We run after-school robotics clubs, and our pupils build, program and take apart the same kits term after term. We pay for every broken piece, so we want our own kit: a two-legged walking robot in the shape of a frog.

1. It walks forward, turns and dances on a smooth table, steered from a phone, and reacts to a hand in front of it. In walking, the free foot should lift 10 mm.
2. Volume is 2,000 kits a year. Our aim is 40 euros a kit, without cells.
3. Standing ready to run, it fits a shelf space 150 mm wide, 150 mm deep and 180 mm high, and weighs at most 450 g with cells.
4. It takes the modules that our lessons use:
   - Nano controller, 43.2 x 18 mm, two rows of 15 pins 15.24 mm apart;
   - HM-10 radio, 15.5 x 41 mm, with a six-pin header;
   - HC-SR04 distance sensor, 45 x 20 mm, two 16 mm cans 25 mm apart, fixing holes on 41.5 x 17 mm.
5. It runs on a pair of our protected 18650 cells (18.6 x 68 mm, 2,600 mAh, 47 g each), 7.4 V together. They come out without tools. One charge gives 2.5 hours of walking.
6. Controller pins D2 to D13 and A0 to A7 are each brought out with 5 V and ground, for pupils' own experiments. USB stays reachable.
7. One switch cuts all power. Stalled joints or cells put in backward must not damage it.
8. Pupils of twelve build it with a cross-head screwdriver and small spanners, without glue or soldering. Any broken piece can be replaced alone.
9. Pupils should be able to see how it works while it runs.
10. Use is indoors and dry.
11. The maker is a sign workshop with a packing bench. Tooling may cost 1,000 euros in all; circuit boards are bought from a board house.

**Design reasoning**

**Getting the weight over one foot**

The hard case is the change of feet. For a moment the whole robot hangs on one ankle, with its weight half a hip spacing to the side. So I need three things early: the hip spacing, the mass, and a joint that can hold their product.

Walking and turning need each leg to yaw and each foot to roll. That is four joints. Knees would make six, and two more drives eat into the 40 euros for a motion that a flat table doesn't need. Two joints alone could rock the robot but not steer it.

For the drives I take MG90S metal-gear servos: 13.4 g each, 4.8 to 6 V, 0.18 N m at stall. Motor, gears, position sensor and driver come in one case. A standard-size servo of about 45 g would be stronger, but four of them take my 382 g estimate to 382 - 54 + 180 = 508 g, over the limit.

The cells set the hip spacing. Their holder is 40 mm wide and each hip servo 12.2 mm, so with the holder between the servos the shafts can't be closer than 52.2 mm. I use 53 mm, which leaves 0.4 mm a side. Putting the cells on top would let the hips move in, but then the circuit board covers them, and they must come out without tools. Hung under the upper deck, open side down, they drop out between the legs.

Upright on one ankle, the load is at most 0.382 kg x 9.81 x 26.5 mm = 99 N mm. At the full 450 g it would be 117 N mm. Both are under the 180 N mm stall. I count on half of stall, 90 N mm, as a lasting torque, so the ankle may exceed that only briefly. Leaning helps. With the centre of mass taken at the cells, 57 mm above the ankle, a 20 degree lean brings it to 26.5 cos 20 - 57 sin 20 = 5 mm inboard of the ankle. The foot reaches 12 mm inboard at the heel and 18 mm at the toes, so the robot can stand there.

The gait follows from this. One foot pushes on its edge to 60 degrees while the other ankle leans 20, then both stand at 20 and the hips swing 25 degrees. I expect about 15 mm of foot lift and peaks near 0.11 N m, both still to be tested.

The hips work less hard. Twisting with the full 3.75 N dragging at 30 mm and a friction of 0.5 asks 56 N mm.

**A frame from one sheet**

The tooling limit rules out moulds. Printing 17 frame pieces for each of 2,000 kits would tie up machines for months. A sign workshop can laser-cut sheet, so every frame piece is a flat plate of 3 mm PETG. Plywood would cut as well, but pupils couldn't see through it; translucent green PETG shows the works and suits a frog. Acrylic is stiffer, but brittle: a fall from a table may break a plate and leave edges that cut. PETG is tougher, for 8 g more.

Flat plates need corners that come apart. Each joint has two tabs in slots and one M3 screw, which pulls on a nut held in a T-shaped slot in the other plate. Glue would be cheaper, but then one broken plate costs a whole leg. The slots have 0.3 mm of play, which admits sheet up to 3.3 mm thick, and the screw clamps the play out.

The body is two 90 mm decks on 30 mm brass standoffs. The hip servos stand 21.5 mm above the lower deck, so 20 mm posts would be too short; 30 mm leaves 8.5 mm above them for leads. The circuit board sits on 10 mm posts above the upper deck. The sensor is screwed behind the face plate, and its two cans are the frog's eyes.

**Legs and feet**

Each leg is a fork: a top plate on the hip servo's horn, with a front and a rear plate hanging from it 39 mm apart. The ankle servo lies between them and travels with the foot. Its horn is screwed to the front plate. At the heel an upright carries a flanged F693ZZ ball bearing on an M3 pivot screw, so the ankle is held at both ends and its servo shaft isn't a cantilever. A 0.5 mm shim touches only the inner ring.

The hip has no second bearing. The servo's own plain bush takes the 99 N mm of roll. That saves parts and height but lets the hip rock, which has to be measured along with the foot lift. The horn joint there needs care: screws in the fore-and-aft arms lie on the roll axis and resist little. I use the cross horn and add two screws, one 6.5 mm to each side, which then carry 99 / 13 = 8 N each. Their heads are countersunk, because the servo's gear head passes 1.3 mm above the plate.

Between the lower deck and the leg there are 4.5 mm. Low screw heads of 1.3 and 1.7 mm pass each other there with 1.5 mm to spare, or 0.9 mm with the thickest sheet.

A foot centred on the ankle would leave 2.5 mm between the two feet. I shift it 7 mm outboard, which makes the gap 16.5 mm. Under the foot plate goes a sole of the same outline. It keeps the screw heads off the table, and 7 mm holes let a driver reach them. Three sunk M3 screws hold it, two behind the middle toes and one at the heel, with their nuts on top of the foot plate. Adhesive tape would save the screws, but then each new sole or foot plate needs new tape. A 1 mm washer on each screw keeps the two plates apart, so tabs that stand proud of thin sheet don't lift the sole. The 7 mm holes are mirrored, so one sole, countersunk below, fits either foot.

**Power and leads**

The servos can't take 7.4 V directly. A linear regulator would pass the full 1.1 A of walking current, and 2.6 / 1.1 = 2.4 hours misses the target. A step-down converter draws about 0.8 A from the cells, which gives 3.2 hours. It is rated at 3 A against 4 x 0.7 + 0.07 = 2.87 A with every servo stalled. That leaves 0.13 A for pupils' experiments, so the spare columns need a current limit, or the converter a higher rating. A 2.5 A fuse, a series transistor against reversed cells, and a transistor worked by the small push switch complete the supply. A diode against reversed cells would work by blowing the fuse; the series transistor, rated at 20 V against the pack's 8.4 V, just doesn't conduct.

The controller, the modules and the spare columns get their 5 V through an ideal-diode switch, a transistor that passes current one way only. At 0.1 ohm and 50 + 15 + 9 = 74 mA it drops 0.007 V. A plain diode would drop 0.3 V and leave the columns 4.7 V. Both keep USB power from the servos. The board house makes this two-layer FR4 board, with its headers and sockets soldered.

The leads rise through a 14 mm hole on each side of the upper deck. Spare length is wound round the standoffs. The ankle leads leave a slack bow behind the lower deck, which pays out as the joints turn.

**Building and mending it**

Posts, face, holder and board go on the upper deck first, then the lower deck with its servos. With leads and cells in, the controller holds all servos at their middles. Each horn then goes on at the nearest of 20 teeth, at most 9 degrees off, and software trims the rest. The bearing is pushed into its upright and the pivot closed on the bench. The forks go on next, then the ankle servos on their plates, and the foot plates after them, so that the play in their slots takes up the servo's length. Soles and radio finish it.

To reach a hip's shaft screw later, the pupil turns the legs sideways and undoes two fork screws; the leg comes off whole.

**Check against the brief**

- Walking, turning, dancing, hand and phone: provided for; gait to be tested.
- Foot lift of 10 mm: to be tested; I expect 15.
- 40 euros: not costed. Flat plates without moulds, four servos instead of six, and bought modules serve it.
- Tooling of 1,000 euros: not costed; no piece needs a mould or a cutting die.
- Shelf space: met, at about 129 mm wide with toes out, 104 deep to the lead bow, and 161 high at the sensor's jumpers.
- Mass: met by estimate, 382 g.
- Modules: met. Two 15-pin sockets 6 x 2.54 = 15.24 mm apart take the Nano, a four-pin socket takes the middle four of the radio's six pins, and the face has 16.5 mm eyes 25 mm apart and screw holes on 41.5 x 17 mm.
- Cells out without tools: met with the feet pointing forward, one at a time through the lower deck.
- 2.5 hours: 3.2 by calculation; to be tested.
- Pins and USB: met, with 5 - 0.007 = 4.99 V on the spare columns; twelve digital and eight analogue columns, of which the robot itself uses D2 to D7, and the USB socket faces the robot's right side.
- Switch: met on the cells alone, and with the kit's own USB cable, which has no 5 V wire; missed with an ordinary USB cable, which still feeds the controller, sensor and radio. The clubs must say whether they can keep to the kit's cable; if not, a data-only adapter has to be fixed in the USB socket. Programming on the cells through the kit's cable is to be tested, with the radio unplugged, as it shares RX and TX with USB.
- Stall and reversed cells: missed for stalled servos; reversed cells are provided for in the supply, to be tested. Even four stalled servos draw only 2.2 A at 7.4 V, under the 2.5 A fuse, so nothing switches them off and their motors may overheat. Each servo needs its own resettable fuse on the board, sized by stall tests. With all four servos stalled on a nearly empty pack the draw is about 2.7 A, so the main fuse may open; it must be resettable too.
- Tools and repair: met; every plate is screwed on, the soles too, and comes off alone. Whether a pupil of twelve can push the bearing in by hand is to be tested. So is how many rebuilds the plastic horns stand, as their small screws cut their own threads; that sets the spare horns a club needs.
- Visible works: met for the joints, wiring and boards, as there are no covers; the servos' gears stay hidden in their cases.
- Indoor, dry use: met; nothing is sealed.

The weak spots are my own trade-offs. PETG is less stiff than acrylic, so the legs' sag has to be tested. The hip bushes will wear; an endurance run must show how fast, and if they cost too much foot lift, the hips need a second bearing. A foot turned inward alone meets the other one long before the servo's end stop, so the kit's software keeps the feet parallel or toes out, within 45 degrees of straight ahead. Pupils' own programs may not, so the servos' fuses must cover that stall as well.

**Hot servos still in the model**

The model below doesn't have the servos' own fuses, a resettable main fuse or a current limit on the spare columns yet. These hold up its release to any pupil; the gait tests, the costing of kit and tooling and the test of programming through the kit's USB cable hold up the order for 2,000 kits.

design.py (build123d, millimetres) builds the pieces and their assembly, and ends with product, the parts list, where each made piece names the folder of its shop programs. Its other words: bodies: what moves as one, the first standing still; joins: how the copies of a body hold; joints: a tree, each at 0 in the pose drawn; cables: drawn only; order: each copy with the way it comes from, and how far; show: about six seconds of the product at work; yearly: how many are made in a year; spec: the ratings, loads, sizes and flows of such a product; drives: what moves each axis; balances: it walks, flies, swims or balances. Part 1 of 2:

FILE: design.py
"""Frog biped kit: four hobby servos in a frame of laser-cut PETG. The face looks to -y; the robot's left is +x."""
import math

from build123d import *


# ---- Sheet and its joints
T = 3
PLAY = 0.2  # of a bought part in its opening
TAB_PLAY = 0.3  # takes sheet up to 3.3; the T-slot screws clamp it out
M3_HOLE, M2_HOLE, M16_HOLE, M12_HOLE = 3.2, 2.2, 1.8, 1.3
SLOT_DEPTH, NUT_SEAT, NUT_POCKET = 8, 3, (5.7, 2.6)  # T-slot for an ISO 4032 M3 nut

# ---- Screws and nuts; across and high
M3_HEAD, M2_HEAD = (5.2, 1.7), (3.5, 1.3)  # low round heads: at the hips they pass 1.5 apart, and 0.9 with the thickest sheet
FLAT_HEAD = (6, 1.2)
M16_NUT = (3.2, 1.3)
TAPPING_D, TAPPING_L, SUNK_HEAD, COUNTERSINK = 1.2, 5, 2.2, 2.4  # heads that pass a servo's gear head lie below the sheet's face

# ---- MG90S servo; heights are from the bottom of its case
SERVO_L, SERVO_W, SERVO_H = 22.8, 12.2, 24
SERVO_MID = 5.4  # from the shaft to the middle of the case
SERVO_SEAMS = (4.5, 17)
LUG_SPAN, LUG_PITCH, LUG_T, LUG_FACE = 32.2, 28, 2.5, 21.5
LUG_POCKET, LUG_POCKET_PITCH = (3.4, 3, 0.5), 7.8
HEAD_D, HEAD_TOP, COLLAR_TOP = 11.8, 27.7, 28.5
SPLINE_D, SPLINE_ROOT, SPLINE_TEETH, SPLINE_TOP = 4.8, 4.4, 20, 32.2
LEAD_AT, LEAD_OUT = 4.5, 7  # the lead's height, and its grommet's reach from the shaft
WINDOW = (SERVO_L + 2 * PLAY, SERVO_W + 2 * PLAY)
HUB_D, HUB_AT, HUB_H, HUB_SEAT = 7, 29, 4.9, 4
ARM_T, ARM_ROOT, ARM_TIP = 1.6, 2.9, 2
HORN_HOLES = [4.5 + 2 * k for k in range(7)]
SHORT_ARM_HOLES = HORN_HOLES[:2]  # of the cross horn
INNER_SCREW, OUTER_SCREW = HORN_HOLES[1], HORN_HOLES[4]
STAND_OFF = HUB_AT - LUG_FACE  # from the lugs to the plate that the horn drives

# ---- Foot; x is outboard from the ankle axis, y is back from the hip axis
SOLE_GAP = 1  # a washer on each sole screw
FOOT_TOP = 2 * T + SOLE_GAP
FOOT_MID = 7
TOE_R, TOE_PITCH, TOE_Y, TOE_SIDE = 3.5, 14.5, -42.5, 2
WEB_Y, WEB_R, NECK_R = -30.5, 1.2, 5.5
HEEL_R, HEEL_Y = 19.5, 13.5
SOLE_HOLE = 7  # clears the slot screws' heads
SOLE_FIXINGS = [(FOOT_MID - TOE_PITCH / 2, -28), (FOOT_MID + TOE_PITCH / 2, -28), (FOOT_MID, 26)]  # behind the middle toes, and at the heel
SOLE_SCREW_L, SOLE_HEAD, SOLE_SINK, SOLE_WASHER_D = 10, 5.5, 6, 7  # the heads lie below the sole's face

# ---- Leg
ANKLE_H = 18  # axis above the foot plate
ANKLE_PLATE_W, ANKLE_PLATE_H, ANKLE_PLATE_R = 35, 29, 2
LEG_W, LEG_H, LEG_TAB = 20, 28.5, 4
ANKLE_TAB, HEEL_TAB = 9, 4.5  # at the ends of each plate's edge
ANKLE_TAB_PITCH, HEEL_TAB_PITCH = ANKLE_PLATE_W - ANKLE_TAB, LEG_W - HEEL_TAB
FORK = 19.5  # from the hip axis to the inside of each leg plate
TOP_PLATE_L = 50
BEARING_D, BEARING_W, FLANGE_D, FLANGE_T = 8, 4, 9.5, 0.9  # F693ZZ
BEARING_PRESS, BEARING_LEAD_IN = 0.03, 0.3  # the upright is also captive between the flange and the rear leg plate
SPACER_D, SPACER_T = 5, 0.5  # a shim that is captive on the pivot screw and touches the inner ring only
LUGS_Y = STAND_OFF - FORK
BEARING_Y = FORK - SPACER_T - BEARING_W
UPRIGHT_Y = BEARING_Y + FLANGE_T
ANKLE_Z = FOOT_TOP + ANKLE_H
TOP_PLATE_Z = ANKLE_Z + LEG_H

# ---- Body
HIP_X, HIP_Y = 26.5, 3.5
YAW = {1: 6, -1: -10}
DECK_D, LOWER_W, UPPER_FLAT = 90, 82, 41
OPENING, OPENING_R = (36, 76), 5
KEYHOLE_X, KEYHOLE_Y, KEYHOLE_D, KEYHOLE_SLOT, KEYHOLE_END = 28, -1, 14, 4.5, 42
POST_AF, LONG_POST, SHORT_POST, POST_THREAD = 4.7, 30, 10, 7  # depth of thread
POST_PITCH = (53, 64)
LOWER_TOP = TOP_PLATE_Z + T + STAND_OFF
UPPER_Z = LOWER_TOP + LONG_POST
UPPER_TOP = UPPER_Z + T

# ---- Face; heights are from the upper deck
FACE_Y = -36
CHEEK_R, CHEEK_X, CHEEK_H = 20, 13.5, 19
LOBE_R, EYE_PITCH, EYE_H, EYE_HOLE = 14.2, 25, 37, 16.5
FACE_TAB, FACE_TAB_PITCH = 7, 24
NOSE, NOSE_DROP = (10.6, 4), 7
SMILE_X, SMILE_H, SMILE_TIP = 16.8, 18.3, 1.3
SMILE_UPPER, SMILE_LOWER, SMILE_R = 12.9, 8.6, (16, 9)  # where the straight lips would meet, and their rounding

# ---- HC-SR04 sensor
SENSOR, SENSOR_HOLES = (45, 20, 1.6), (41.5, 17)
CAN_D, CAN_H, CAN_MOUTH, CAN_FLOOR = 16, 13.4, 12.6, 6.4
SENSOR_PINS_UP, SENSOR_PINS_BACK = 8.2, 5.4
SOLDER_D, SOLDER_H = 1.7, 1  # a soldered pin, above its board
SENSOR_GAP = M16_NUT[1]  # a nut on each screw keeps the header's solder joints off the face
SENSOR_Y = FACE_Y + T / 2 + SENSOR_GAP

# ---- Holder for two 18650 cells; depths are below the upper deck
HOLDER_W, HOLDER_L, HOLDER_H, HOLDER_WALL, HOLDER_FEET = 40, 76, 19.5, 1.8, 1.6
CELL_D, CELL_L, CELL_PLAY = 18.6, 68, 0.06  # 18650 with a protection board under its wrap
CELL_PITCH, CELL_DEPTH = 19.4, 12
EYELET_D, EYELET_T, EYELET_RIM, DIMPLE = 6, 1, (2.2, 0.5), 0.6
HOLDER_LIP = 0.3
SPRING_D, SPRING_SEAT = 9, 0.5
LINK_W, LINK_T = 2, 0.3
HEAD_SEAT = 0.8
BAY = HOLDER_L - 2 * HOLDER_WALL
SPRING_L = BAY - CELL_L - EYELET_T

# ---- Shield and what plugs into it; places are on the board, whose origin is over the middle of the decks
SHIELD_W, SHIELD_L, SHIELD_T, SHIELD_FRONT = 57, 54, 1.6, -23
SHIELD_STEP, SHIELD_STEP_Y = 2.5, 17  # the left edge steps in behind its rear screw
SHIELD_HOLES = [(-25.5, -20), (25.5, -20), (25.5, 13), (-23, 27)]
SHIELD_Z = UPPER_TOP + SHORT_POST
SHIELD_TOP = SHIELD_Z + SHIELD_T
PITCH, PIN, PIN_GRIP, PIN_HOLE = 2.54, 0.64, 0.6, 1  # 0.1 inch headers; insulators and contacts grip the pins
STRIP_H, PIN_UP, PIN_TAIL, SOCKET_H, PLUG_H = 2.5, 6, 3, 8.5, 14
NANO, NANO_AT, NANO_ROWS = (43.2, 18, 1.6), (-8, 4), 6 * PITCH
RADIO, RADIO_AT, RADIO_BACK = (15.5, 1.2, 41), (22.3, 8), 3.8
# each row of pins: x and y of its middle, and their number
DIGITAL = [(4, 20.5 + k * PITCH, 12) for k in range(3)]  # signal, 5 V, ground
ANALOGUE = [(11.9, -16.5 + k * PITCH, 8) for k in range(3)]
SERIAL = (21, 3, 4)
I2C = (22.8, 24.5, 4)  # this row runs fore and aft
LOW_VOLT = [(20, -5.8 + k * PITCH, 3) for k in range(2)]
NANO_SOCKETS = [(NANO_AT[0], NANO_AT[1] + k * NANO_ROWS / 2, 15) for k in (1, -1)]
RADIO_SOCKET = (*RADIO_AT, 4)
INLET_AT, INLET_PITCH, INLET_HOLE = (-22.3, -11.5), 2, 0.8  # TE HPI 2.0, side entry
POWER_SWITCH_AT, POWER_SWITCH_PINS, POWER_SWITCH_HOLE = (-17.5, 18.4), (2.5, 6), 0.9

ON_BASE = (Align.CENTER, Align.CENTER, Align.MIN)
UNDER = (Align.CENTER, Align.CENTER, Align.MAX)
ON_EDGE = (Align.CENTER, Align.MIN)
BELOW_EDGE = (Align.CENTER, Align.MAX)
SIDES = (1, -1)


def pins_of(x, y, count):
    """The places of a row's pins, from +x to -x."""
    return [(x + ((count - 1) / 2 - k) * PITCH, y) for k in range(count)]


def t_slot(edge=0, way=1):
    """A screw's channel and its nut's pocket, entering the plate from y = edge."""
    with BuildSketch() as slot:
        with Locations((0, edge + way * SLOT_DEPTH / 2)):
            Rectangle(M3_HOLE, SLOT_DEPTH)
        with Locations((0, edge + way * (NUT_SEAT + NUT_POCKET[1] / 2))):
            Rectangle(*NUT_POCKET)
    return slot.sketch


def tab_seat(x, y, tab, pitch):
    """Two slots for a plate's tabs, and the hole for its screw."""
    with BuildSketch() as seat:
        with Locations((x, y)):
            Circle(M3_HOLE / 2)
            with GridLocations(pitch, 0, 2, 1):
                Rectangle(tab + TAB_PLAY, T + TAB_PLAY)
    return seat.sketch


def servo_seat(x, y, angle=0):
    """Window and lug holes for a 9 g servo."""
    with BuildSketch() as seat:
        with Locations(Location((x, y), angle)):
            Rectangle(*WINDOW)
            with GridLocations(LUG_PITCH, 0, 2, 1):
                Circle(M2_HOLE / 2)
    return seat.sketch


def foot_outline():
    toes = [((k - 1.5) * TOE_PITCH, TOE_Y) for k in range(4)]
    webs = [((k - 1) * TOE_PITCH, WEB_Y) for k in range(3)]
    corner = Vector(toes[3][0] + TOE_SIDE, TOE_Y)
    to_corner = corner - Vector(0, HEEL_Y)
    flare = math.atan2(to_corner.Y, to_corner.X) + math.acos(HEEL_R / to_corner.length)
    heel_x, heel_y = HEEL_R * math.cos(flare), HEEL_Y + HEEL_R * math.sin(flare)
    with BuildSketch() as outline:
        with BuildLine():
            Polyline((-heel_x, heel_y), (-corner.X, TOE_Y), *sorted(toes + webs), corner, (heel_x, heel_y))
            ThreePointArc((heel_x, heel_y), (0, HEEL_Y + HEEL_R), (-heel_x, heel_y))
        make_face()
        with Locations(*toes):
            Circle(TOE_R)
        fillet(outline.vertices().filter_by_position(Axis.Y, TOE_Y + 1, TOE_Y + TOE_R), NECK_R)
        fillet(outline.vertices().filter_by_position(Axis.Y, WEB_Y - 1, WEB_Y + 1), WEB_R)
    return outline.sketch.translate((FOOT_MID, 0))


def leg_outline():
    with BuildSketch() as outline:
        Circle(LEG_W / 2)
        Rectangle(LEG_W, LEG_H + T, align=ON_EDGE)
        with Locations((0, LEG_H)):
            Rectangle(LEG_W - 2 * LEG_TAB, T, align=ON_EDGE, mode=Mode.SUBTRACT)
    return outline.sketch


def smile():
    upper, lower = SMILE_H + SMILE_TIP / 2, SMILE_H - SMILE_TIP / 2
    with BuildSketch() as mouth:
        with BuildLine():
            FilletPolyline((-SMILE_X, upper), (0, SMILE_UPPER), (SMILE_X, upper), radius=SMILE_R[0])
            FilletPolyline((-SMILE_X, lower), (0, SMILE_LOWER), (SMILE_X, lower), radius=SMILE_R[1])
            for side in SIDES:
                ThreePointArc((side * SMILE_X, upper), (side * (SMILE_X + SMILE_TIP / 2), SMILE_H), (side * SMILE_X, lower))
        make_face()
    return mouth.sketch


# ---------------------------------------------------------------- PETG plates

def make_face_plate():
    with BuildPart() as face:
        with BuildSketch() as outline:
            with Locations((0, CHEEK_H)):
                SlotCenterToCenter(2 * CHEEK_X, 2 * CHEEK_R)
            with Locations((0, EYE_H)), GridLocations(EYE_PITCH, 0, 2, 1):
                Circle(LOBE_R)
            fillet(outline.vertices().filter_by_position(Axis.Y, CHEEK_H + 1, EYE_H + LOBE_R).filter_by(lambda v: abs(v.X) < 1 or v.Y < EYE_H - 1), 1)
            Rectangle(4 * CHEEK_R, T, align=BELOW_EDGE, mode=Mode.SUBTRACT)
            with GridLocations(FACE_TAB_PITCH, 0, 2, 1):
                Rectangle(FACE_TAB, T, align=BELOW_EDGE)
        extrude(amount=T)
        with BuildSketch():
            with Locations((0, EYE_H)):
                with GridLocations(EYE_PITCH, 0, 2, 1):
                    Circle(EYE_HOLE / 2)
                with GridLocations(*SENSOR_HOLES, 2, 2):
                    Circle(M16_HOLE / 2)
            with Locations((0, EYE_H - NOSE_DROP)):
                SlotOverall(*NOSE)  # takes the sensor's crystal
        extrude(amount=T, mode=Mode.SUBTRACT)
        extrude(smile(), amount=T, dir=(0, 0, 1), mode=Mode.SUBTRACT)
        extrude(t_slot(), amount=T, mode=Mode.SUBTRACT)
    return face.part


def make_upper_deck():
    with BuildPart() as deck:
        with BuildSketch():
            Circle(DECK_D / 2)
            with Locations((0, -UPPER_FLAT)):
                Rectangle(DECK_D, DECK_D, align=BELOW_EDGE, mode=Mode.SUBTRACT)
        extrude(amount=T)
        with BuildSketch():
            for side in SIDES:  # ways for the leads
                with Locations((side * KEYHOLE_X, KEYHOLE_Y)):
                    Circle(KEYHOLE_D / 2)
                with Locations((side * (KEYHOLE_X + KEYHOLE_END) / 2, KEYHOLE_Y)):
                    SlotOverall(KEYHOLE_END - KEYHOLE_X, KEYHOLE_SLOT)
            with GridLocations(*POST_PITCH, 2, 2):
                Circle(M3_HOLE / 2)
            with GridLocations(CELL_PITCH, 0, 2, 1):
                Circle(M3_HOLE / 2)
            with Locations(*SHIELD_HOLES):
                Circle(M3_HOLE / 2)
        extrude(amount=T, mode=Mode.SUBTRACT)
        extrude(tab_seat(0, FACE_Y, FACE_TAB, FACE_TAB_PITCH), amount=T, mode=Mode.SUBTRACT)
    return deck.part


def make_lower_deck():
    with BuildPart() as deck:
        with BuildSketch():
            Circle(DECK_D / 2)
            Rectangle(LOWER_W, DECK_D + T, mode=Mode.INTERSECT)
        extrude(amount=T)
        with BuildSketch():
            RectangleRounded(*OPENING, OPENING_R)  # way for the cells
            with GridLocations(*POST_PITCH, 2, 2):
                Circle(M3_HOLE / 2)
        extrude(amount=T, mode=Mode.SUBTRACT)
        for side in SIDES:
            extrude(servo_seat(side * HIP_X, HIP_Y - SERVO_MID, 90), amount=T, mode=Mode.SUBTRACT)
    return deck.part


def make_leg_top_plate():
    with BuildPart() as plate:
        with BuildSketch():
            Rectangle(LEG_W, TOP_PLATE_L)
            with GridLocations(LEG_W, 2 * FORK + T, 2, 2):
                Rectangle(2 * LEG_TAB + TAB_PLAY, T + TAB_PLAY, mode=Mode.SUBTRACT)
        extrude(amount=T)
        with BuildSketch():
            Circle((HUB_D + PLAY) / 2)
            with GridLocations(0, 2 * FORK + T, 1, 2):
                Circle(M3_HOLE / 2)
            with GridLocations(0, 2 * OUTER_SCREW, 1, 2):
                Circle(M12_HOLE / 2)
        extrude(amount=T, mode=Mode.SUBTRACT)
        with Locations((0, 0, T)), GridLocations(2 * INNER_SCREW, 0, 2, 1):  # these screws take the roll of standing on one leg
            CounterSinkHole(M12_HOLE / 2, COUNTERSINK / 2, counter_sink_angle=90)
    return plate.part


def make_front_leg_plate():
    """Its top face looks back at the servo."""
    with BuildPart() as plate:
        extrude(leg_outline(), amount=T)
        extrude(t_slot(LEG_H, -1), amount=T, mode=Mode.SUBTRACT)
        Hole((HUB_D + PLAY) / 2)
        with Locations((0, OUTER_SCREW)):
            Hole(M12_HOLE / 2)
        with Locations((0, INNER_SCREW, T)):
            CounterSinkHole(M12_HOLE / 2, COUNTERSINK / 2, counter_sink_angle=90)
    return plate.part


def make_rear_leg_plate():
    with BuildPart() as plate:
        extrude(leg_outline(), amount=T)
        extrude(t_slot(LEG_H, -1), amount=T, mode=Mode.SUBTRACT)
        Hole(M3_HOLE / 2)
    return plate.part


def make_ankle_plate():
    with BuildPart() as plate:
        with BuildSketch() as outline:
            Rectangle(ANKLE_PLATE_W, ANKLE_PLATE_H, align=ON_EDGE)
            fillet(outline.vertices().group_by(Axis.Y)[-1], ANKLE_PLATE_R)
            with GridLocations(ANKLE_TAB_PITCH, 0, 2, 1):
                Rectangle(ANKLE_TAB, T, align=BELOW_EDGE)
        extrude(amount=T)
        extrude(servo_seat(0, ANKLE_H), amount=T, mode=Mode.SUBTRACT)
        extrude(t_slot(), amount=T, mode=Mode.SUBTRACT)
    return plate.part


def make_heel_upright():
    with BuildPart() as plate:
        with BuildSketch():
            Rectangle(LEG_W, ANKLE_H, align=ON_EDGE)
            with Locations((0, ANKLE_H)):
                Circle(LEG_W / 2)
            with GridLocations(HEEL_TAB_PITCH, 0, 2, 1):
                Rectangle(HEEL_TAB, T, align=BELOW_EDGE)
        extrude(amount=T)
        extrude(t_slot(), amount=T, mode=Mode.SUBTRACT)
        with Locations((0, ANKLE_H, T)):
            CounterSinkHole((BEARING_D - BEARING_PRESS) / 2, BEARING_D / 2 + BEARING_LEAD_IN, counter_sink_angle=90)
    return plate.part


FOOT_SCREWS = [(SERVO_MID, LUGS_Y - T / 2), (0, UPRIGHT_Y + T / 2)]


def make_foot_plate():
    with BuildPart() as plate:
        extrude(foot_outline(), amount=T, dir=(0, 0, 1))
        extrude(tab_seat(*FOOT_SCREWS[0], ANKLE_TAB, ANKLE_TAB_PITCH), amount=T, mode=Mode.SUBTRACT)
        extrude(tab_seat(*FOOT_SCREWS[1], HEEL_TAB, HEEL_TAB_PITCH), amount=T, mode=Mode.SUBTRACT)
        with Locations(*SOLE_FIXINGS):
            Hole(M3_HOLE / 2)
    return plate.part


def make_sole():
    """Countersunk below; its holes are mirrored, so that it fits either foot."""
    with BuildPart() as plate:
        extrude(foot_outline(), amount=T, dir=(0, 0, 1))
        with Locations(*FOOT_SCREWS, *[(2 * FOOT_MID - x, y) for x, y in FOOT_SCREWS]):
            Hole(SOLE_HOLE / 2)
        with Locations(*[Pos(x, y, 0) * OVER for x, y in SOLE_FIXINGS]):
            CounterSinkHole(M3_HOLE / 2, SOLE_SINK / 2, counter_sink_angle=90)
    return plate.part


# ---------------------------------------------------------------- shield

SHIELD_OUTLINE = [
    (-SHIELD_W / 2, SHIELD_FRONT), (SHIELD_W / 2, SHIELD_FRONT), (SHIELD_W / 2, SHIELD_STEP_Y), (SHIELD_W / 2 - SHIELD_STEP, SHIELD_STEP_Y + SHIELD_STEP),
    (SHIELD_W / 2 - SHIELD_STEP, SHIELD_FRONT + SHIELD_L), (-SHIELD_W / 2, SHIELD_FRONT + SHIELD_L),
]


def make_shield():
    rows = [*DIGITAL, *ANALOGUE, SERIAL, *LOW_VOLT, *NANO_SOCKETS, RADIO_SOCKET]
    with BuildPart() as board:
        with BuildSketch():
            Polygon(*SHIELD_OUTLINE, align=None)
            with Locations(*SHIELD_HOLES):
                Circle(M3_HOLE / 2, mode=Mode.SUBTRACT)
            with Locations(*[pin for row in rows for pin in pins_of(*row)]):
                Circle(PIN_HOLE / 2, mode=Mode.SUBTRACT)
            with Locations(I2C[:2]), GridLocations(0, PITCH, 1, I2C[2]):
                Circle(PIN_HOLE / 2, mode=Mode.SUBTRACT)
            with Locations(INLET_AT), GridLocations(0, INLET_PITCH, 1, 2):
                Circle(INLET_HOLE / 2, mode=Mode.SUBTRACT)
            with Locations(POWER_SWITCH_AT), GridLocations(*POWER_SWITCH_PINS, 3, 2):
                Circle(POWER_SWITCH_HOLE / 2, mode=Mode.SUBTRACT)
        extrude(amount=SHIELD_T)
    return board.part


def strip_outline(count, rows=1):
    """A header's insulator: one chamfered block a pin."""
    with BuildSketch() as outline:
        Rectangle(count * PITCH, rows * PITCH - 0.04)
        with GridLocations(PITCH, rows * PITCH, count + 1, 2):
            Rectangle(0.5, 0.5, rotation=45, mode=Mode.SUBTRACT)
        with GridLocations(PITCH, PITCH, count, rows):
            Rectangle(PIN_GRIP, PIN_GRIP, mode=Mode.SUBTRACT)
    return outline.sketch


def make_header_strip(count, rows=1):
    with BuildPart() as strip:
        extrude(strip_outline(count, rows), amount=STRIP_H)
    return strip.part


def make_header_pins(count=1, rows=1):
    with BuildPart() as pins:
        with Locations((0, 0, -PIN_TAIL)), GridLocations(PITCH, PITCH, count, rows):
            Box(PIN, PIN, PIN_TAIL + STRIP_H + PIN_UP, align=ON_BASE)
    return pins.part


def make_controller_pins():
    with BuildPart() as pins:
        add(make_header_pins(15))
        with Locations((0, 0, -NANO[2])), GridLocations(PITCH, 0, 15, 1):
            Cone(PIN / 2 + PLAY, SOLDER_D / 2, SOLDER_H, align=UNDER)
    return pins.part


def make_angled_pins(count, reach, board):
    """Pins of a right-angle header: tails along -z, soldered beyond the board and clipped; free ends along +y at the height reach."""
    with BuildPart() as pins:
        with GridLocations(PITCH, 0, count, 1):
            with Locations((0, 0, reach + PIN / 2)):
                Box(PIN, PIN, reach + PIN / 2 + board, align=UNDER)
            with Locations((0, 0, -board)):
                Cone(PIN / 2, SOLDER_D / 2, SOLDER_H, align=UNDER)
            with Locations((0, PIN_UP / 2, reach)):
                Box(PIN, PIN_UP, PIN)
    return pins.part


def make_socket(count):
    with BuildPart() as socket:
        Box(count * PITCH, PITCH, SOCKET_H, align=ON_BASE)
        with GridLocations(PITCH, 0, count, 1):
            Box(PIN, PIN, PIN_TAIL, align=UNDER)
            with Locations((0, 0, SOCKET_H)):
                Box(PIN_GRIP, PIN_GRIP, PIN_UP + 0.5, align=UNDER, mode=Mode.SUBTRACT)
    return socket.part


def make_plug(count):
    """A crimp housing for 0.1 inch pins, with a latch window for each contact."""
    with BuildPart() as plug:
        Box(PITCH - 0.04, count * PITCH - 0.04, PLUG_H, align=ON_BASE)
        with GridLocations(0, PITCH, 1, count):
            Box(PIN_GRIP, PIN_GRIP, PIN_UP + 0.5, align=ON_BASE, mode=Mode.SUBTRACT)
            with Locations((0, 0, PLUG_H)):
                Box(1.7, 1.7, 2, align=UNDER, mode=Mode.SUBTRACT)
            with Locations((PITCH / 2, 0, PLUG_H / 2)):
                Box(0.8, 1.3, 4.5, mode=Mode.SUBTRACT)
    return plug.part


def make_power_switch():
    with BuildPart() as switch:
        Box(8.5, 8.5, 8.5, align=ON_BASE)
        with Locations((0, 0, 8.5)):
            Box(4, 4, 1.5, align=ON_BASE)
            Box(3, 2, 4.5, align=ON_BASE)
        with GridLocations(*POWER_SWITCH_PINS, 3, 2):
            Box(0.5, 0.5, PIN_TAIL, align=UNDER)
    return switch.part


def make_inlet():
    """TE 440055-2: the mouth looks along -x."""
    with BuildPart() as inlet:
        with Locations((-2.4, 0, 0)):
            Box(7.6, 6, 4.8, align=ON_BASE)
        with Locations((-3.7, 0, 0.5)):
            Box(5, 4.9, 3.8, align=ON_BASE, mode=Mode.SUBTRACT)
        with Locations((1.4, 0, 4.8)):  # the side walls step down behind the housing
            Box(3.2, 6, 1.8, align=UNDER, mode=Mode.SUBTRACT)
        with GridLocations(0, INLET_PITCH, 1, 2):
            Box(0.5, 0.5, PIN_TAIL, align=UNDER)
    return inlet.part


def make_battery_plug():
    """TE 440129-2."""
    with BuildPart() as plug:
        with Locations((-3.7, 0, 0.5)):
            Box(5, 4.94, 3.8, align=ON_BASE)
        with Locations((-7.1, 0, 0.2)):
            Box(1.8, 5.8, 4.5, align=ON_BASE)
    return plug.part


# ---------------------------------------------------------------- controller, radio and sensor

ICSP_X = 7.5 * PITCH


def make_controller_board():
    with BuildPart() as board:
        Box(*NANO, align=ON_BASE)
        with GridLocations(PITCH, NANO_ROWS, 15, 2):
            Box(PIN, PIN, 2 * NANO[2], mode=Mode.SUBTRACT)
        with Locations((ICSP_X, 0)), GridLocations(PITCH, PITCH, 2, 3):
            Box(PIN, PIN, 2 * NANO[2], mode=Mode.SUBTRACT)
        with Locations((-5, 0, NANO[2])):
            Box(7, 7, 1, rotation=(0, 0, 45), align=ON_BASE)  # ATmega328P
        with Locations((6, 0, NANO[2])):
            Box(3.5, 6, 2, align=ON_BASE)  # reset button
        with Locations((12, 0, NANO[2])), GridLocations(0, 2, 1, 4):
            Box(2, 1.2, 0.7, align=ON_BASE)  # lamps
        with Locations((-12, 0, 0)):
            Box(10, 4, 1.5, align=UNDER)  # CH340 USB bridge
    return board.part


def make_usb_socket():
    """USB mini-B; the mouth looks along -x."""
    with BuildPart() as socket:
        with BuildSketch(Plane.YZ):
            Polygon((-3.4, 0), (3.4, 0), (3.85, 1.6), (3.85, 3.9), (-3.85, 3.9), (-3.85, 1.6), align=None)
        extrude(amount=9)
        with BuildSketch(Plane.YZ):
            Polygon((-3, 0.4), (3, 0.4), (3.45, 1.7), (3.45, 3.5), (-3.45, 3.5), (-3.45, 1.7), align=None)
            with Locations((0, 2.2)):
                Rectangle(5, 1.2, mode=Mode.SUBTRACT)
        extrude(amount=6, mode=Mode.SUBTRACT)
    return socket.part


# The radio's pieces lie face up, with the antenna toward -y and the header at the origin.
MODULE, MODULE_Y, CRYSTALS_AT = (13, 27, 0.8), -25.7, (3.6, -28)
CRYSTAL_W = (2.5, 1.5)  # the radio's and the sleep timer's
EDGE_PADS, EDGE_PAD_PITCH, EDGE_PAD_D, EDGE_PADS_Y = 13, 1.5, 0.9, -22.2
ANTENNA_Y, ANTENNA_DEPTH, ANTENNA_PITCH, ANTENNA_TRACK = -38.3, 3.8, 1.75, 0.4
SLEEVE_WALL, SLEEVE_ROOM, SLEEVE_FROM = 0.2, 1.9, 3.2


def make_radio_carrier():
    with BuildPart() as board:
        with Locations((0, 1.5 - RADIO[2] / 2, 0)):
            Box(RADIO[0], RADIO[2], RADIO[1], align=UNDER)
        with GridLocations(PITCH, 0, 6, 1):
            Box(PIN, PIN, 2 * RADIO[1], mode=Mode.SUBTRACT)
        with Locations((0, -8, 0)), GridLocations(2.6, 4, 5, 2):
            Box(1, 2, 0.8, align=ON_BASE)  # regulator's and level shifter's chips
    return board.part


def make_radio_module():
    with BuildPart() as module:
        with Locations((0, MODULE_Y, 0)):
            Box(*MODULE, align=ON_BASE)
        with Locations((0, EDGE_PADS_Y)), GridLocations(MODULE[0], EDGE_PAD_PITCH, 2, EDGE_PADS):
            Cylinder(EDGE_PAD_D / 2, 2 * MODULE[2], mode=Mode.SUBTRACT)
    return module.part


def make_radio_solder():
    """The joints at the module's castellated edges, and the capacitors and coils round its chip."""
    with BuildPart() as solder:
        with Locations((0, EDGE_PADS_Y)):
            with GridLocations(MODULE[0], EDGE_PAD_PITCH, 2, EDGE_PADS):
                Cylinder(EDGE_PAD_D / 2, MODULE[2], align=ON_BASE)
            with GridLocations(MODULE[0] + 1, EDGE_PAD_PITCH, 2, EDGE_PADS):
                Box(1, EDGE_PAD_D - PLAY, MODULE[2] / 2, align=ON_BASE)
        for x, y, across, along in ((0, -29.2, 2, 2), (0, -24.8, 7, 1), (0.5, -14.2, 4, 1), (4.6, -16.5, 1, 3), (-4.2, -22.5, 1, 1)):
            with Locations((x, y, MODULE[2])), GridLocations(1.2, 1.6, across, along):
                Box(0.5, 1, 0.5, align=ON_BASE)
        with Locations((1.8, -32.8, MODULE[2])), GridLocations(1.8, 0, 2, 1):
            Box(1, 0.5, 0.5, align=ON_BASE)
    return solder.part


def make_radio_antenna():
    """A meandered inverted F of bare copper."""
    lanes = [(3 - k) * ANTENNA_PITCH for k in range(7)]
    with BuildPart() as antenna:
        with BuildSketch(Plane.XY.offset(MODULE[2])):
            with Locations((0, ANTENNA_Y + ANTENNA_DEPTH / 2)), GridLocations(ANTENNA_PITCH, 0, len(lanes), 1):
                Rectangle(ANTENNA_TRACK, ANTENNA_DEPTH + ANTENNA_TRACK)
            for k, x in enumerate(lanes[1:]):
                with Locations((x + ANTENNA_PITCH / 2, ANTENNA_Y + (ANTENNA_DEPTH if k in (2, 4) else 0))):
                    Rectangle(ANTENNA_PITCH, ANTENNA_TRACK)
            for x, width in ((lanes[0], 2 * ANTENNA_TRACK), (lanes[1], ANTENNA_TRACK)):  # to ground, and the feed
                with Locations((x, ANTENNA_Y - ANTENNA_TRACK / 2)):
                    Rectangle(width, ANTENNA_DEPTH + 1.4, align=ON_EDGE)
        extrude(amount=0.1)
    return antenna.part


def make_radio_chip():
    """CC2541."""
    with BuildPart() as chip:
        with Locations((0, MODULE_Y + 6, MODULE[2])):
            Box(6, 6, 0.9, align=ON_BASE)
    return chip.part


def make_radio_crystal(width):
    with BuildPart() as crystal:
        with BuildSketch(Plane.XY.offset(MODULE[2])):
            RectangleRounded(width, 3.2, 0.3)
        extrude(amount=SLEEVE_ROOM - MODULE[2])
    return crystal.part


def make_radio_sleeve():
    with BuildPart() as sleeve:
        with BuildSketch(Plane.XZ.offset(SLEEVE_FROM)):
            with Locations((0, (SLEEVE_ROOM - RADIO[1]) / 2)):
                RectangleRounded(RADIO[0] + 2 * SLEEVE_WALL, SLEEVE_ROOM + RADIO[1] + 2 * SLEEVE_WALL, 0.4)
                Rectangle(RADIO[0], SLEEVE_ROOM + RADIO[1], mode=Mode.SUBTRACT)
        extrude(amount=RADIO[2] - SLEEVE_FROM - 1)
    return sleeve.part


def make_sensor_board():
    with BuildPart() as board:
        Box(*SENSOR, align=UNDER)
        with GridLocations(*SENSOR_HOLES, 2, 2):
            Hole(M16_HOLE / 2)
        with Locations((0, SENSOR_PINS_UP, -SENSOR[2])), GridLocations(PITCH, 0, 4, 1):
            Box(PIN, PIN, 2 * SENSOR[2], mode=Mode.SUBTRACT)
        with Locations((0, -2, -SENSOR[2])), GridLocations(13, 0, 3, 1):
            Box(4, 9, 1.5, align=UNDER)  # driver, controller and amplifier
    return board.part


def make_transducer():
    with BuildPart() as can:
        Cylinder(CAN_D / 2, CAN_H, align=ON_BASE)
        fillet(can.edges().sort_by(Axis.Z)[-1], 0.5)
        with Locations((0, 0, CAN_FLOOR)):
            Cylinder(CAN_MOUTH / 2, CAN_H, align=ON_BASE, mode=Mode.SUBTRACT)
            Cone(1, 3.5, 4.5, align=ON_BASE)
    return can.part


def make_transducer_mesh():
    wire, step = 0.3, 0.8
    with BuildPart() as mesh:
        with BuildSketch():
            Circle(CAN_MOUTH / 2)
            with Locations(*[p for p in GridLocations(step, step, 15, 15).local_locations if p.position.length < CAN_MOUTH / 2 - step]):
                Rectangle(step - wire, step - wire, mode=Mode.SUBTRACT)
        extrude(amount=wire)
    return mesh.part


def make_crystal():
    with BuildPart() as crystal:
        with BuildSketch():
            SlotOverall(NOSE[0] - 0.6, NOSE[1] - 0.5)
        extrude(amount=4)
        fillet(crystal.edges().group_by(Axis.Z)[-1], 0.4)
    return crystal.part


# ---------------------------------------------------------------- battery holder

def make_holder():
    bottom = -HOLDER_FEET - HOLDER_H
    with BuildPart() as holder:
        with BuildSketch(Plane.XZ) as end:
            with Locations((0, bottom)):
                Rectangle(HOLDER_W, HOLDER_H, align=ON_EDGE)
            fillet(end.vertices().group_by(Axis.Y)[0], 4)
            fillet(end.vertices().group_by(Axis.Y)[-1], 1.5)
        extrude(amount=HOLDER_L / 2, both=True)
        fillet(holder.edges().filter_by(lambda e: abs(e.center().Y) > BAY / 2), 0.6)
        with BuildSketch(Plane.XZ):
            with Locations((0, -CELL_DEPTH)), GridLocations(CELL_PITCH, 0, 2, 1):
                Circle((CELL_D + CELL_PLAY) / 2)
                Rectangle(CELL_D - 2 * HOLDER_LIP, HOLDER_H, align=BELOW_EDGE)  # the walls reach a little round the cell
        extrude(amount=BAY / 2, both=True, mode=Mode.SUBTRACT)
        with BuildSketch(Plane.YZ):  # the sides are cut away for the fingers
            with Locations((0, bottom)):
                RectangleRounded(BAY, 9, 2)
                RectangleRounded(40, 20, 6)
        extrude(amount=HOLDER_W, both=True, mode=Mode.SUBTRACT)
        with GridLocations(CELL_PITCH, 0, 2, 1):
            Cylinder(4.5, HOLDER_FEET, align=UNDER)  # feet
            with Locations((0, 0, -HEAD_SEAT)):
                Cylinder(FLAT_HEAD[0] / 2 + PLAY, T, align=UNDER, mode=Mode.SUBTRACT)
            Cylinder(M3_HOLE / 2, T, align=UNDER, mode=Mode.SUBTRACT)
        for way in SIDES:
            wall = Plane.XZ.offset(way * HOLDER_L / 2)
            with Locations(wall):
                with Locations((0, -CELL_DEPTH)), GridLocations(CELL_PITCH, 0, 2, 1):
                    Cylinder(4, 2 * DIMPLE, mode=Mode.SUBTRACT)
                    Cylinder(1.3, 2 * HOLDER_WALL, mode=Mode.SUBTRACT)
                with Locations((0, 1.8 - CELL_DEPTH)):
                    Box(1.3, 8, 2 * (HOLDER_WALL + LINK_T), mode=Mode.SUBTRACT)
            with Locations(Plane.XZ.offset(way * BAY / 2)), Locations((way * CELL_PITCH / 2, -CELL_DEPTH)):
                Cylinder(SPRING_D / 2, 2 * SPRING_SEAT, mode=Mode.SUBTRACT)
    return holder.part


def make_eyelet():
    """The plus contact, riveted through the end wall; z = 0 is the wall's inside."""
    grip = HOLDER_WALL - DIMPLE
    with BuildPart() as eyelet:
        Cylinder(EYELET_D / 2, EYELET_T, align=ON_BASE)
        Cylinder(1.3, grip, align=UNDER)
        with Locations((0, 0, -grip)):
            Cylinder(*EYELET_RIM, align=UNDER)
        fillet(eyelet.edges().sort_by(Axis.Z)[0], 0.3)
        Hole(1)
    return eyelet.part


def make_contact_spring():
    with BuildPart() as spring:
        Cylinder(SPRING_D / 2, SPRING_SEAT, align=UNDER)
        Cone(SPRING_D / 2, 2.8, SPRING_L, align=ON_BASE)
        Cone(SPRING_D / 2 - 0.6, 2.2, SPRING_L, align=ON_BASE, mode=Mode.SUBTRACT)
    return spring.part


def make_series_link():
    """Joins one cell's eyelet to the other's spring inside the front wall"""
    with BuildPart() as link:
        with BuildSketch():
            Rectangle(CELL_PITCH, LINK_W)
            for side, d in ((1, SPRING_D), (-1, EYELET_D)):
                with Locations((side * CELL_PITCH / 2, 0)):
                    Circle(d / 2, mode=Mode.SUBTRACT)
        extrude(amount=LINK_T)
    return link.part


def make_cell():
    with BuildPart() as cell:
        Cylinder(CELL_D / 2, CELL_L - 1.2, align=ON_BASE)
        chamfer(cell.edges().filter_by(GeomType.CIRCLE), 0.4)
        Cylinder(3.3, CELL_L, align=ON_BASE)
    return cell.part


# ---------------------------------------------------------------- servo, horns and bearing

def spline(play=0):
    """The 20-tooth spline of a 9 g servo."""
    radii = (SPLINE_D / 2 + play, SPLINE_ROOT / 2 + play)
    with BuildSketch() as teeth:
        Polygon(*[Vector(radii[k % 2], 0).rotate(Axis.Z, 180 * k / SPLINE_TEETH) for k in range(2 * SPLINE_TEETH)], align=None)
    return teeth.sketch


def make_servo_case():
    with BuildPart() as case:
        with BuildSketch():
            with Locations((SERVO_MID, 0)):
                RectangleRounded(SERVO_L, SERVO_W, 0.8)
        extrude(amount=SERVO_H)
        fillet(case.edges().group_by(Axis.Z)[0], 0.4)
        with BuildSketch(*[Plane.XY.offset(z) for z in SERVO_SEAMS]):
            with Locations((SERVO_MID, 0)):
                Rectangle(SERVO_L + 1, SERVO_W + 1)
                RectangleRounded(SERVO_L - 0.4, SERVO_W - 0.4, 0.6, mode=Mode.SUBTRACT)
        extrude(amount=0.2, mode=Mode.SUBTRACT)
        with BuildSketch(Plane.XY.offset(LUG_FACE)):
            with Locations((SERVO_MID, 0)):
                RectangleRounded(LUG_SPAN, SERVO_W, 0.8)
                with GridLocations(LUG_PITCH, 0, 2, 1):
                    Circle(M2_HOLE / 2, mode=Mode.SUBTRACT)
                with GridLocations(LUG_SPAN, 0, 2, 1):
                    Rectangle(LUG_SPAN - LUG_PITCH, 1.1, mode=Mode.SUBTRACT)
        extrude(amount=-LUG_T)
        with Locations((SERVO_MID, 0, LUG_FACE - LUG_T)), GridLocations((SERVO_L + LUG_SPAN) / 2, LUG_POCKET_PITCH, 2, 2):
            Box(*LUG_POCKET, align=ON_BASE, mode=Mode.SUBTRACT)
        with BuildSketch(Plane.XY.offset(SERVO_H)):  # gear head
            Circle(HEAD_D / 2)
            with Locations((HEAD_D / 2, 0)):
                Circle(2.8)
        extrude(amount=HEAD_TOP - SERVO_H)
        Cylinder(4, COLLAR_TOP, align=ON_BASE)
        with Locations((0, 0, SERVO_H)):
            Cylinder(SPLINE_D / 2 + 0.03, COLLAR_TOP, align=ON_BASE, mode=Mode.SUBTRACT)  # output bush
        with Locations((-LEAD_OUT + 1, 0, LEAD_AT)):
            Box(2, 4.6, 2)  # the lead's grommet
        with Locations((SERVO_MID, 0, 0)), GridLocations(SERVO_L - 3.4, SERVO_W - 3.4, 2, 2):  # the four case screws
            Cylinder(1.2, 0.9, align=ON_BASE, mode=Mode.SUBTRACT)
            with Locations((0, 0, 0.2)):
                Cylinder(1, 0.7, align=ON_BASE)
                Box(1.4, 0.3, 0.8, mode=Mode.SUBTRACT)
                Box(0.3, 1.4, 0.8, mode=Mode.SUBTRACT)
    return case.part


def make_servo_output():
    with BuildPart() as output:
        with Locations((0, 0, SERVO_H)):
            Cylinder(SPLINE_D / 2, HUB_AT - SERVO_H, align=ON_BASE)
        extrude(Pos(0, 0, HUB_AT) * spline(), amount=SPLINE_TOP - HUB_AT)
        with Locations((0, 0, SPLINE_TOP)):
            Hole(1, 5)
    return output.part


def horn(arms):
    """A servo horn; arms gives the holes of the arm at each angle. The hub's open end is at z = 0."""
    with BuildPart() as part:
        with BuildSketch(Plane.XY.offset(T)):
            for angle, holes in arms.items():
                with Locations(Rot(0, 0, angle)):
                    Polygon((ARM_ROOT, 0), (ARM_TIP, holes[-1]), (-ARM_TIP, holes[-1]), (-ARM_ROOT, 0), align=None)
                    with Locations((0, holes[-1])):
                        Circle(ARM_TIP)
                    for r in holes:
                        with Locations((0, r)):
                            Circle(0.65 if r == HORN_HOLES[-2] else 0.45, mode=Mode.SUBTRACT)
        extrude(amount=ARM_T)
        Cylinder(HUB_D / 2, HUB_H, align=ON_BASE)
        extrude(spline(0.02), amount=SPLINE_TOP - HUB_AT, mode=Mode.SUBTRACT)
        with Locations((0, 0, HUB_H)):
            CounterBoreHole(M2_HOLE / 2, 2.4, HUB_H - HUB_SEAT)
    return part.part


def make_ankle_horn():
    return horn({0: HORN_HOLES})


def make_hip_horn():
    """The cross horn that comes with the servo: its short arms lie across the leg"""
    return horn({0: HORN_HOLES, 90: SHORT_ARM_HOLES, 180: HORN_HOLES, 270: SHORT_ARM_HOLES})


def make_bearing_outer():
    with BuildPart() as ring:
        Cylinder(BEARING_D / 2, BEARING_W, align=ON_BASE)
        chamfer(ring.edges().sort_by(Axis.Z)[-1], 0.2)
        Cylinder(FLANGE_D / 2, FLANGE_T, align=ON_BASE)
        Hole(2.33)
        with Locations((0, 0, 0), (0, 0, BEARING_W)):
            Cylinder(3.4, 0.6, mode=Mode.SUBTRACT)  # the shields lie below the faces
    return ring.part


def make_bearing_inner():
    with BuildPart() as ring:
        Cylinder(2.3, BEARING_W, align=ON_BASE)
        Hole(1.5)
    return ring.part


# ---------------------------------------------------------------- fasteners

def cross_recess(d, top):
    with BuildSketch(Plane.XY.offset(top)) as cross:
        Rectangle(d, d / 4)
        Rectangle(d / 4, d)
    return cross.sketch


def make_pan_screw(d, length, head_d, head_h):
    """A pan or round head with a cross recess."""
    with BuildPart() as screw:
        with BuildSketch(Plane.XZ):
            with BuildLine():
                Polyline((0.28 * head_d, head_h), (0, head_h), (0, -length), (0.38 * d, -length), (d / 2, 0.12 * d - length),
                         (d / 2, 0), (head_d / 2, 0), (head_d / 2, 0.45 * head_h))
                RadiusArc((0.28 * head_d, head_h), (head_d / 2, 0.45 * head_h), 0.3 * head_d)
            make_face()
        revolve()
        extrude(cross_recess(d, head_h), amount=-0.55 * head_h, mode=Mode.SUBTRACT)
    return screw.part


def make_sunk_screw():
    """A countersunk tapping screw; z = 0 is the top of its head."""
    with BuildPart() as screw:
        with BuildSketch(Plane.XZ):
            Polygon((0, 0), (0, -TAPPING_L), (0.1, -TAPPING_L), (TAPPING_D / 2, 1 - TAPPING_L), (TAPPING_D / 2, (TAPPING_D - SUNK_HEAD) / 2), (SUNK_HEAD / 2, 0), align=None)
        revolve()
        extrude(cross_recess(TAPPING_D, 0), amount=-0.4, mode=Mode.SUBTRACT)
    return screw.part


def make_sole_screw():
    """A countersunk M3 screw; z = 0 is the top of its head."""
    with BuildPart() as screw:
        with BuildSketch(Plane.XZ):
            Polygon((0, 0), (0, -SOLE_SCREW_L), (1.2, -SOLE_SCREW_L), (1.5, 0.3 - SOLE_SCREW_L), (1.5, 1.5 - SOLE_HEAD / 2), (SOLE_HEAD / 2, 0), align=None)
        revolve()
        extrude(cross_recess(3, 0), amount=-0.9, mode=Mode.SUBTRACT)
    return screw.part


def make_flat_screw(length):
    with BuildPart() as screw:
        Cylinder(FLAT_HEAD[0] / 2, FLAT_HEAD[1], align=ON_BASE)
        Cylinder(1.5, length, align=UNDER)
        chamfer([screw.edges().sort_by(Axis.Z)[k] for k in (0, -1)], 0.3)
        extrude(cross_recess(3, FLAT_HEAD[1]), amount=-1, mode=Mode.SUBTRACT)
    return screw.part


def make_nut(d, flats, height, collar=0):
    """ISO 4032, or ISO 10511 with its collar."""
    with BuildPart() as nut:
        Cylinder(0.58 * flats, height, align=ON_BASE)
        chamfer(nut.edges().filter_by(GeomType.CIRCLE), 0.07 * flats)
        with BuildSketch():
            RegularPolygon(flats / 2, 6, major_radius=False)
        extrude(amount=height, mode=Mode.INTERSECT)
        if collar:
            with Locations((0, 0, height)):
                Cone(2.6, 2.2, collar, align=ON_BASE)
        Hole(d / 2)
    return nut.part


def make_spacer(d=SPACER_D, height=SPACER_T):
    with BuildPart() as spacer:
        Cylinder(d / 2, height, align=ON_BASE)
        Hole(M3_HOLE / 2)
    return spacer.part


def make_standoff(length):
    with BuildPart() as post:
        with BuildSketch():
            RegularPolygon(POST_AF / 2, 6, major_radius=False)
        extrude(amount=length)
        with Locations((0, 0, 0), (0, 0, length)):
            Cylinder(1.5, 2 * POST_THREAD, mode=Mode.SUBTRACT)
    return post.part


# ---------------------------------------------------------------- places

UPRIGHT = Rot(90, 0, 0)  # a plate stands up, and its top face looks forward
OVER = Rot(0, 180, 0)
QUARTER = Rot(0, 0, 90)
LEG = {s: Pos(s * HIP_X, HIP_Y, 0) * Rot(0, 0, YAW[s]) for s in SIDES}
HIP_SERVO = {s: Pos(s * HIP_X, HIP_Y, LOWER_TOP + LUG_FACE) * Rot(0, 0, 90) * OVER for s in SIDES}
HIP_SHAFT = {s: LEG[s] * Pos(0, 0, LOWER_TOP + LUG_FACE) * OVER for s in SIDES}
ANKLE_SHAFT = {s: LEG[s] * Pos(0, LUGS_Y + LUG_FACE, ANKLE_Z) * UPRIGHT for s in SIDES}
ANKLE_SERVO = {s: ANKLE_SHAFT[s] * Rot(0, 0, 90 - 90 * s) for s in SIDES}
PIVOT = {s: LEG[s] * Pos(0, BEARING_Y, ANKLE_Z) * Rot(-90, 0, 0) for s in SIDES}
SERVOS = [*HIP_SERVO.values(), *ANKLE_SERVO.values()]
SHAFTS = [*HIP_SHAFT.values(), *ANKLE_SHAFT.values()]
HORN_HEADS = [shaft * Pos(0, 0, HUB_AT) * OVER for shaft in SHAFTS]  # on the face of each plate that looks at the servo
OUTER_SCREWS = [*[place * Pos(0, k * OUTER_SCREW) for place in HORN_HEADS[:2] for k in SIDES], *[place * Pos(0, OUTER_SCREW) for place in HORN_HEADS[2:]]]
INNER_SCREWS = [*[place * Pos(k * INNER_SCREW, 0) for place in HORN_HEADS[:2] for k in SIDES], *[place * Pos(0, INNER_SCREW) for place in HORN_HEADS[2:]]]
LUGS = [servo * Pos(SERVO_MID + k * LUG_PITCH / 2, 0, 0) for servo in SERVOS for k in SIDES]
FORK_SCREWS = [LEG[s] * Pos(0, k * (FORK + T / 2), TOP_PLATE_Z) for s in SIDES for k in (-1, 1)]
SOLE_SCREWS = [LEG[s] * Pos(s * x, y, FOOT_TOP) * OVER for s in SIDES for x, y in FOOT_SCREWS]
SOLE_PLACES = [LEG[s] * Pos(s * x, y, 0) for s in SIDES for x, y in SOLE_FIXINGS]
POSTS = [Pos(i * POST_PITCH[0] / 2, j * POST_PITCH[1] / 2, 0) for i in SIDES for j in SIDES]

SHORT_POSTS = [Pos(x, y, 0) for x, y in SHIELD_HOLES]
FACE_SCREW = Pos(0, FACE_Y, UPPER_TOP) * OVER
SENSOR_AT = Pos(0, SENSOR_Y, UPPER_TOP + EYE_H) * UPRIGHT
SENSOR_HEADER = SENSOR_AT * Pos(0, SENSOR_PINS_UP, -SENSOR[2]) * OVER
SENSOR_SCREWS = [SENSOR_AT * Pos(i * SENSOR_HOLES[0] / 2, j * SENSOR_HOLES[1] / 2, 0) for i in SIDES for j in SIDES]
EYES = [SENSOR_AT * Pos(s * EYE_PITCH / 2, 0, 0) for s in SIDES]
BAYS = [Pos(s * CELL_PITCH / 2, 0, UPPER_Z - CELL_DEPTH) * Rot(-90 * s, 0, 0) for s in SIDES]  # z runs from minus to plus
CONTROLLER = Pos(*NANO_AT, SHIELD_TOP + SOCKET_H + STRIP_H)
CONTROLLER_ROWS = [CONTROLLER * Pos(0, k * NANO_ROWS / 2, 0) * OVER for k in SIDES]
ICSP = CONTROLLER * Pos(ICSP_X, 0, NANO[2])
RADIO_FACE = Pos(RADIO_AT[0], RADIO_AT[1] + RADIO_BACK, SHIELD_TOP + SOCKET_H + PITCH / 2) * Rot(-90, 0, 0) * OVER
INLET = Pos(*INLET_AT, SHIELD_TOP)


def on_shield(row):
    return Pos(row[0], row[1], SHIELD_TOP)


def digital_pin(number, row):
    """The top of the insulator at D2 to D13; row 0 is the signal, 1 is 5 V, 2 is ground."""
    return Vector(*pins_of(*DIGITAL[row])[number - 2], SHIELD_TOP + STRIP_H)


def lying(side, z):
    """A foot plate is turned over for the right leg."""
    return LEG[side] * (Pos(0, 0, z) if side > 0 else Pos(0, 0, z + T) * OVER)


HEADER_ROWS = [*DIGITAL, *ANALOGUE, SERIAL, *LOW_VOLT, I2C]
HEADER_PINS = [on_shield(row) * Rot(0, 0, 90 if row == I2C else 0) * Pos(x, y) for row in HEADER_ROWS for x, y in pins_of(0, 0, row[2])]
SERVO_PLUGS = [digital_pin(number, 1) for number in (2, 3, 4, 5)]
SENSOR_PORTS = [(7, 2), (7, 0), (6, 0), (7, 1)]  # ground, echo, trigger, 5 V
JUMPER_ENDS = [digital_pin(*port) for port in SENSOR_PORTS]
JUMPER_STARTS = [Vector(x, SENSOR_Y + SENSOR_PINS_BACK, UPPER_TOP + EYE_H + SENSOR_PINS_UP + PIN / 2) for x, _ in pins_of(0, 0, 4)[::-1]]

if __name__ == "__main__":
    sole, foot_plate, sole_washer, sole_screw = make_sole(), make_foot_plate(), make_spacer(SOLE_WASHER_D, SOLE_GAP), make_sole_screw()
    ankle_plate, heel_upright = make_ankle_plate(), make_heel_upright()
    top_plate, front_plate, rear_plate = make_leg_top_plate(), make_front_leg_plate(), make_rear_leg_plate()
    case, output, hip_horn, ankle_horn = make_servo_case(), make_servo_output(), make_hip_horn(), make_ankle_horn()
    outer, inner, spacer = make_bearing_outer(), make_bearing_inner(), make_spacer()
    m3x6, m3x10 = (make_pan_screw(3, length, *M3_HEAD) for length in (6, 10))
    m2x4, m2x10, m16x10 = make_pan_screw(2, 4, 4, 1.6), make_pan_screw(2, 10, *M2_HEAD), make_pan_screw(1.6, 10, 3.2, 1.3)
    tapping, sunk_tapping = make_pan_screw(TAPPING_D, TAPPING_L, 2.3, 1), make_sunk_screw()
    flat_screw, pivot_screw = make_flat_screw(10), make_flat_screw(12)
    m3, m2, m16, lock_nut = make_nut(3, 5.5, 2.4), make_nut(2, 4, 1.6), make_nut(1.6, *M16_NUT), make_nut(3, 5.5, 2.4, 1.6)
    long_post, short_post = make_standoff(LONG_POST), make_standoff(SHORT_POST)
    can, mesh, eyelet, spring, cell = make_transducer(), make_transducer_mesh(), make_eyelet(), make_contact_spring(), make_cell()
    strip = {n: make_header_strip(n) for n in (3, 4, 6, 8, 12, 15)}
    pin, nano_pins = make_header_pins(), make_controller_pins()
    nano_socket, servo_plug, jumper_plug = make_socket(15), make_plug(3), make_plug(1)

    assembly = Compound(children=[
        Pos(0, 0, UPPER_Z) * make_upper_deck(),  # Upper deck-1
        Pos(0, 0, LOWER_TOP - T) * make_lower_deck(),  # Lower deck-1
        Pos(0, FACE_Y + T / 2, UPPER_TOP) * UPRIGHT * make_face_plate(),  # Face-1
        *[LEG[s] * Pos(0, 0, TOP_PLATE_Z) * top_plate for s in SIDES],  # Leg top plate
        *[LEG[s] * Pos(0, -FORK - T, ANKLE_Z) * UPRIGHT * OVER * front_plate for s in SIDES],  # Front leg plate
        *[LEG[s] * Pos(0, FORK + T, ANKLE_Z) * UPRIGHT * rear_plate for s in SIDES],  # Rear leg plate
        *[LEG[s] * Pos(s * SERVO_MID, LUGS_Y, FOOT_TOP) * UPRIGHT * ankle_plate for s in SIDES],  # Ankle plate
        *[LEG[s] * Pos(0, UPRIGHT_Y + T, FOOT_TOP) * UPRIGHT * heel_upright for s in SIDES],  # Heel upright
        *[lying(s, FOOT_TOP - T) * foot_plate for s in SIDES],  # Foot plate
        *[LEG[s] * Pos((s - 1) * FOOT_MID, 0, 0) * sole for s in SIDES],  # Sole
        *[place * Pos(0, 0, T) * sole_washer for place in SOLE_PLACES],  # Sole washer
        *[place * Pos(0, 0, (SOLE_SINK - SOLE_HEAD) / 2) * OVER * sole_screw for place in SOLE_PLACES],  # Sole screw
        *[place * Pos(0, 0, FOOT_TOP) * m3 for place in SOLE_PLACES],  # Sole nut
        *[place * case for place in SERVOS],  # Servo case
        *[place * output for place in SHAFTS],  # Servo output
        *[HIP_SHAFT[s] * Pos(0, 0, HUB_AT) * hip_horn for s in SIDES],  # Hip horn
        *[ANKLE_SHAFT[s] * Pos(0, 0, HUB_AT) * ankle_horn for s in SIDES],  # Ankle horn
        *[place * Pos(0, 0, HUB_AT + HUB_SEAT) * m2x4 for place in SHAFTS],  # Shaft screw
        *[place * tapping for place in OUTER_SCREWS],  # Horn screw
        *[place * Pos(0, 0, (SUNK_HEAD - COUNTERSINK) / 2) * sunk_tapping for place in INNER_SCREWS],  # Inner horn screw
        *[place * Pos(0, 0, LUG_FACE + T) * m2x10 for place in LUGS],  # Lug screw
        *[place * Pos(0, 0, LUG_FACE - LUG_T) * OVER * QUARTER * m2 for place in LUGS],  # Lug nut
        *[place * Pos(0, 0, T) * m3x10 for place in FORK_SCREWS + SOLE_SCREWS],  # Slot screw
        *[place * Pos(0, 0, -NUT_SEAT) * OVER * QUARTER * m3 for place in [*FORK_SCREWS, *SOLE_SCREWS, FACE_SCREW]],  # Slot nut
        *[PIVOT[s] * outer for s in SIDES],  # Bearing outer ring
        *[PIVOT[s] * inner for s in SIDES],  # Bearing inner ring
        *[PIVOT[s] * Pos(0, 0, BEARING_W) * spacer for s in SIDES],  # Pivot spacer
        *[PIVOT[s] * OVER * pivot_screw for s in SIDES],  # Pivot screw
        *[PIVOT[s] * Pos(0, 0, BEARING_W + SPACER_T + T) * lock_nut for s in SIDES],  # Pivot nut
        *[place * Pos(0, 0, LOWER_TOP) * long_post for place in POSTS],  # Long standoff
        *[place * Pos(0, 0, UPPER_TOP) * short_post for place in SHORT_POSTS],  # Short standoff
        *[place * Pos(0, 0, UPPER_TOP) * m3x6 for place in POSTS],  # Standoff screw
        *[place * Pos(0, 0, UPPER_Z) * OVER * m3x6 for place in SHORT_POSTS],  # Standoff screw
        *[place * Pos(0, 0, SHIELD_TOP) * m3x6 for place in SHORT_POSTS],  # Standoff screw
        *[place * Pos(0, 0, LOWER_TOP - T) * OVER * m3x6 for place in POSTS],  # Standoff screw
        FACE_SCREW * Pos(0, 0, T) * flat_screw,  # Flat head screw-1
        *[Pos(s * CELL_PITCH / 2, 0, UPPER_Z - HEAD_SEAT) * OVER * flat_screw for s in SIDES],  # Flat head screw
        *[Pos(s * CELL_PITCH / 2, 0, UPPER_TOP) * m3 for s in SIDES],  # Holder nut
        Pos(0, 0, UPPER_Z) * make_holder(),  # Battery holder-1
        *[place * Pos(0, 0, BAY / 2) * OVER * eyelet for place in BAYS],  # Contact eyelet
        *[place * Pos(0, 0, -BAY / 2) * spring for place in BAYS],  # Contact spring
        Pos(0, -BAY / 2, UPPER_Z - CELL_DEPTH) * Rot(-90, 0, 0) * make_series_link(),  # Series link-1
        *[place * Pos(0, 0, SPRING_L - BAY / 2) * cell for place in BAYS],  # Cell
        SENSOR_AT * make_sensor_board(),  # Sensor board-1
        *[place * can for place in EYES],  # Transducer
        *[place * Pos(0, 0, CAN_H - 0.8) * mesh for place in EYES],  # Transducer mesh
        SENSOR_AT * Pos(0, -NOSE_DROP, 0) * make_crystal(),  # Sensor crystal-1
        SENSOR_HEADER * strip[4],  # Sensor header-1
        SENSOR_HEADER * make_angled_pins(4, SENSOR_PINS_BACK - SENSOR[2], SENSOR[2]),  # Sensor pins-1
        *[place * Pos(0, 0, SENSOR_GAP + T) * m16x10 for place in SENSOR_SCREWS],  # Sensor screw
        *[place * m16 for place in SENSOR_SCREWS],  # Sensor nut
        *[place * Pos(0, 0, -SENSOR[2]) * OVER * m16 for place in SENSOR_SCREWS],  # Sensor nut
        Pos(0, 0, SHIELD_Z) * make_shield(),  # Shield-1
        on_shield(DIGITAL[0]) * strip[12],  # Digital signal header-1
        on_shield(DIGITAL[1]) * strip[12],  # Digital supply header-1
        on_shield(DIGITAL[2]) * strip[12],  # Digital ground header-1
        on_shield(ANALOGUE[0]) * strip[8],  # Analogue signal header-1
        on_shield(ANALOGUE[1]) * strip[8],  # Analogue supply header-1
        on_shield(ANALOGUE[2]) * strip[8],  # Analogue ground header-1
        on_shield(SERIAL) * strip[4],  # Serial header-1
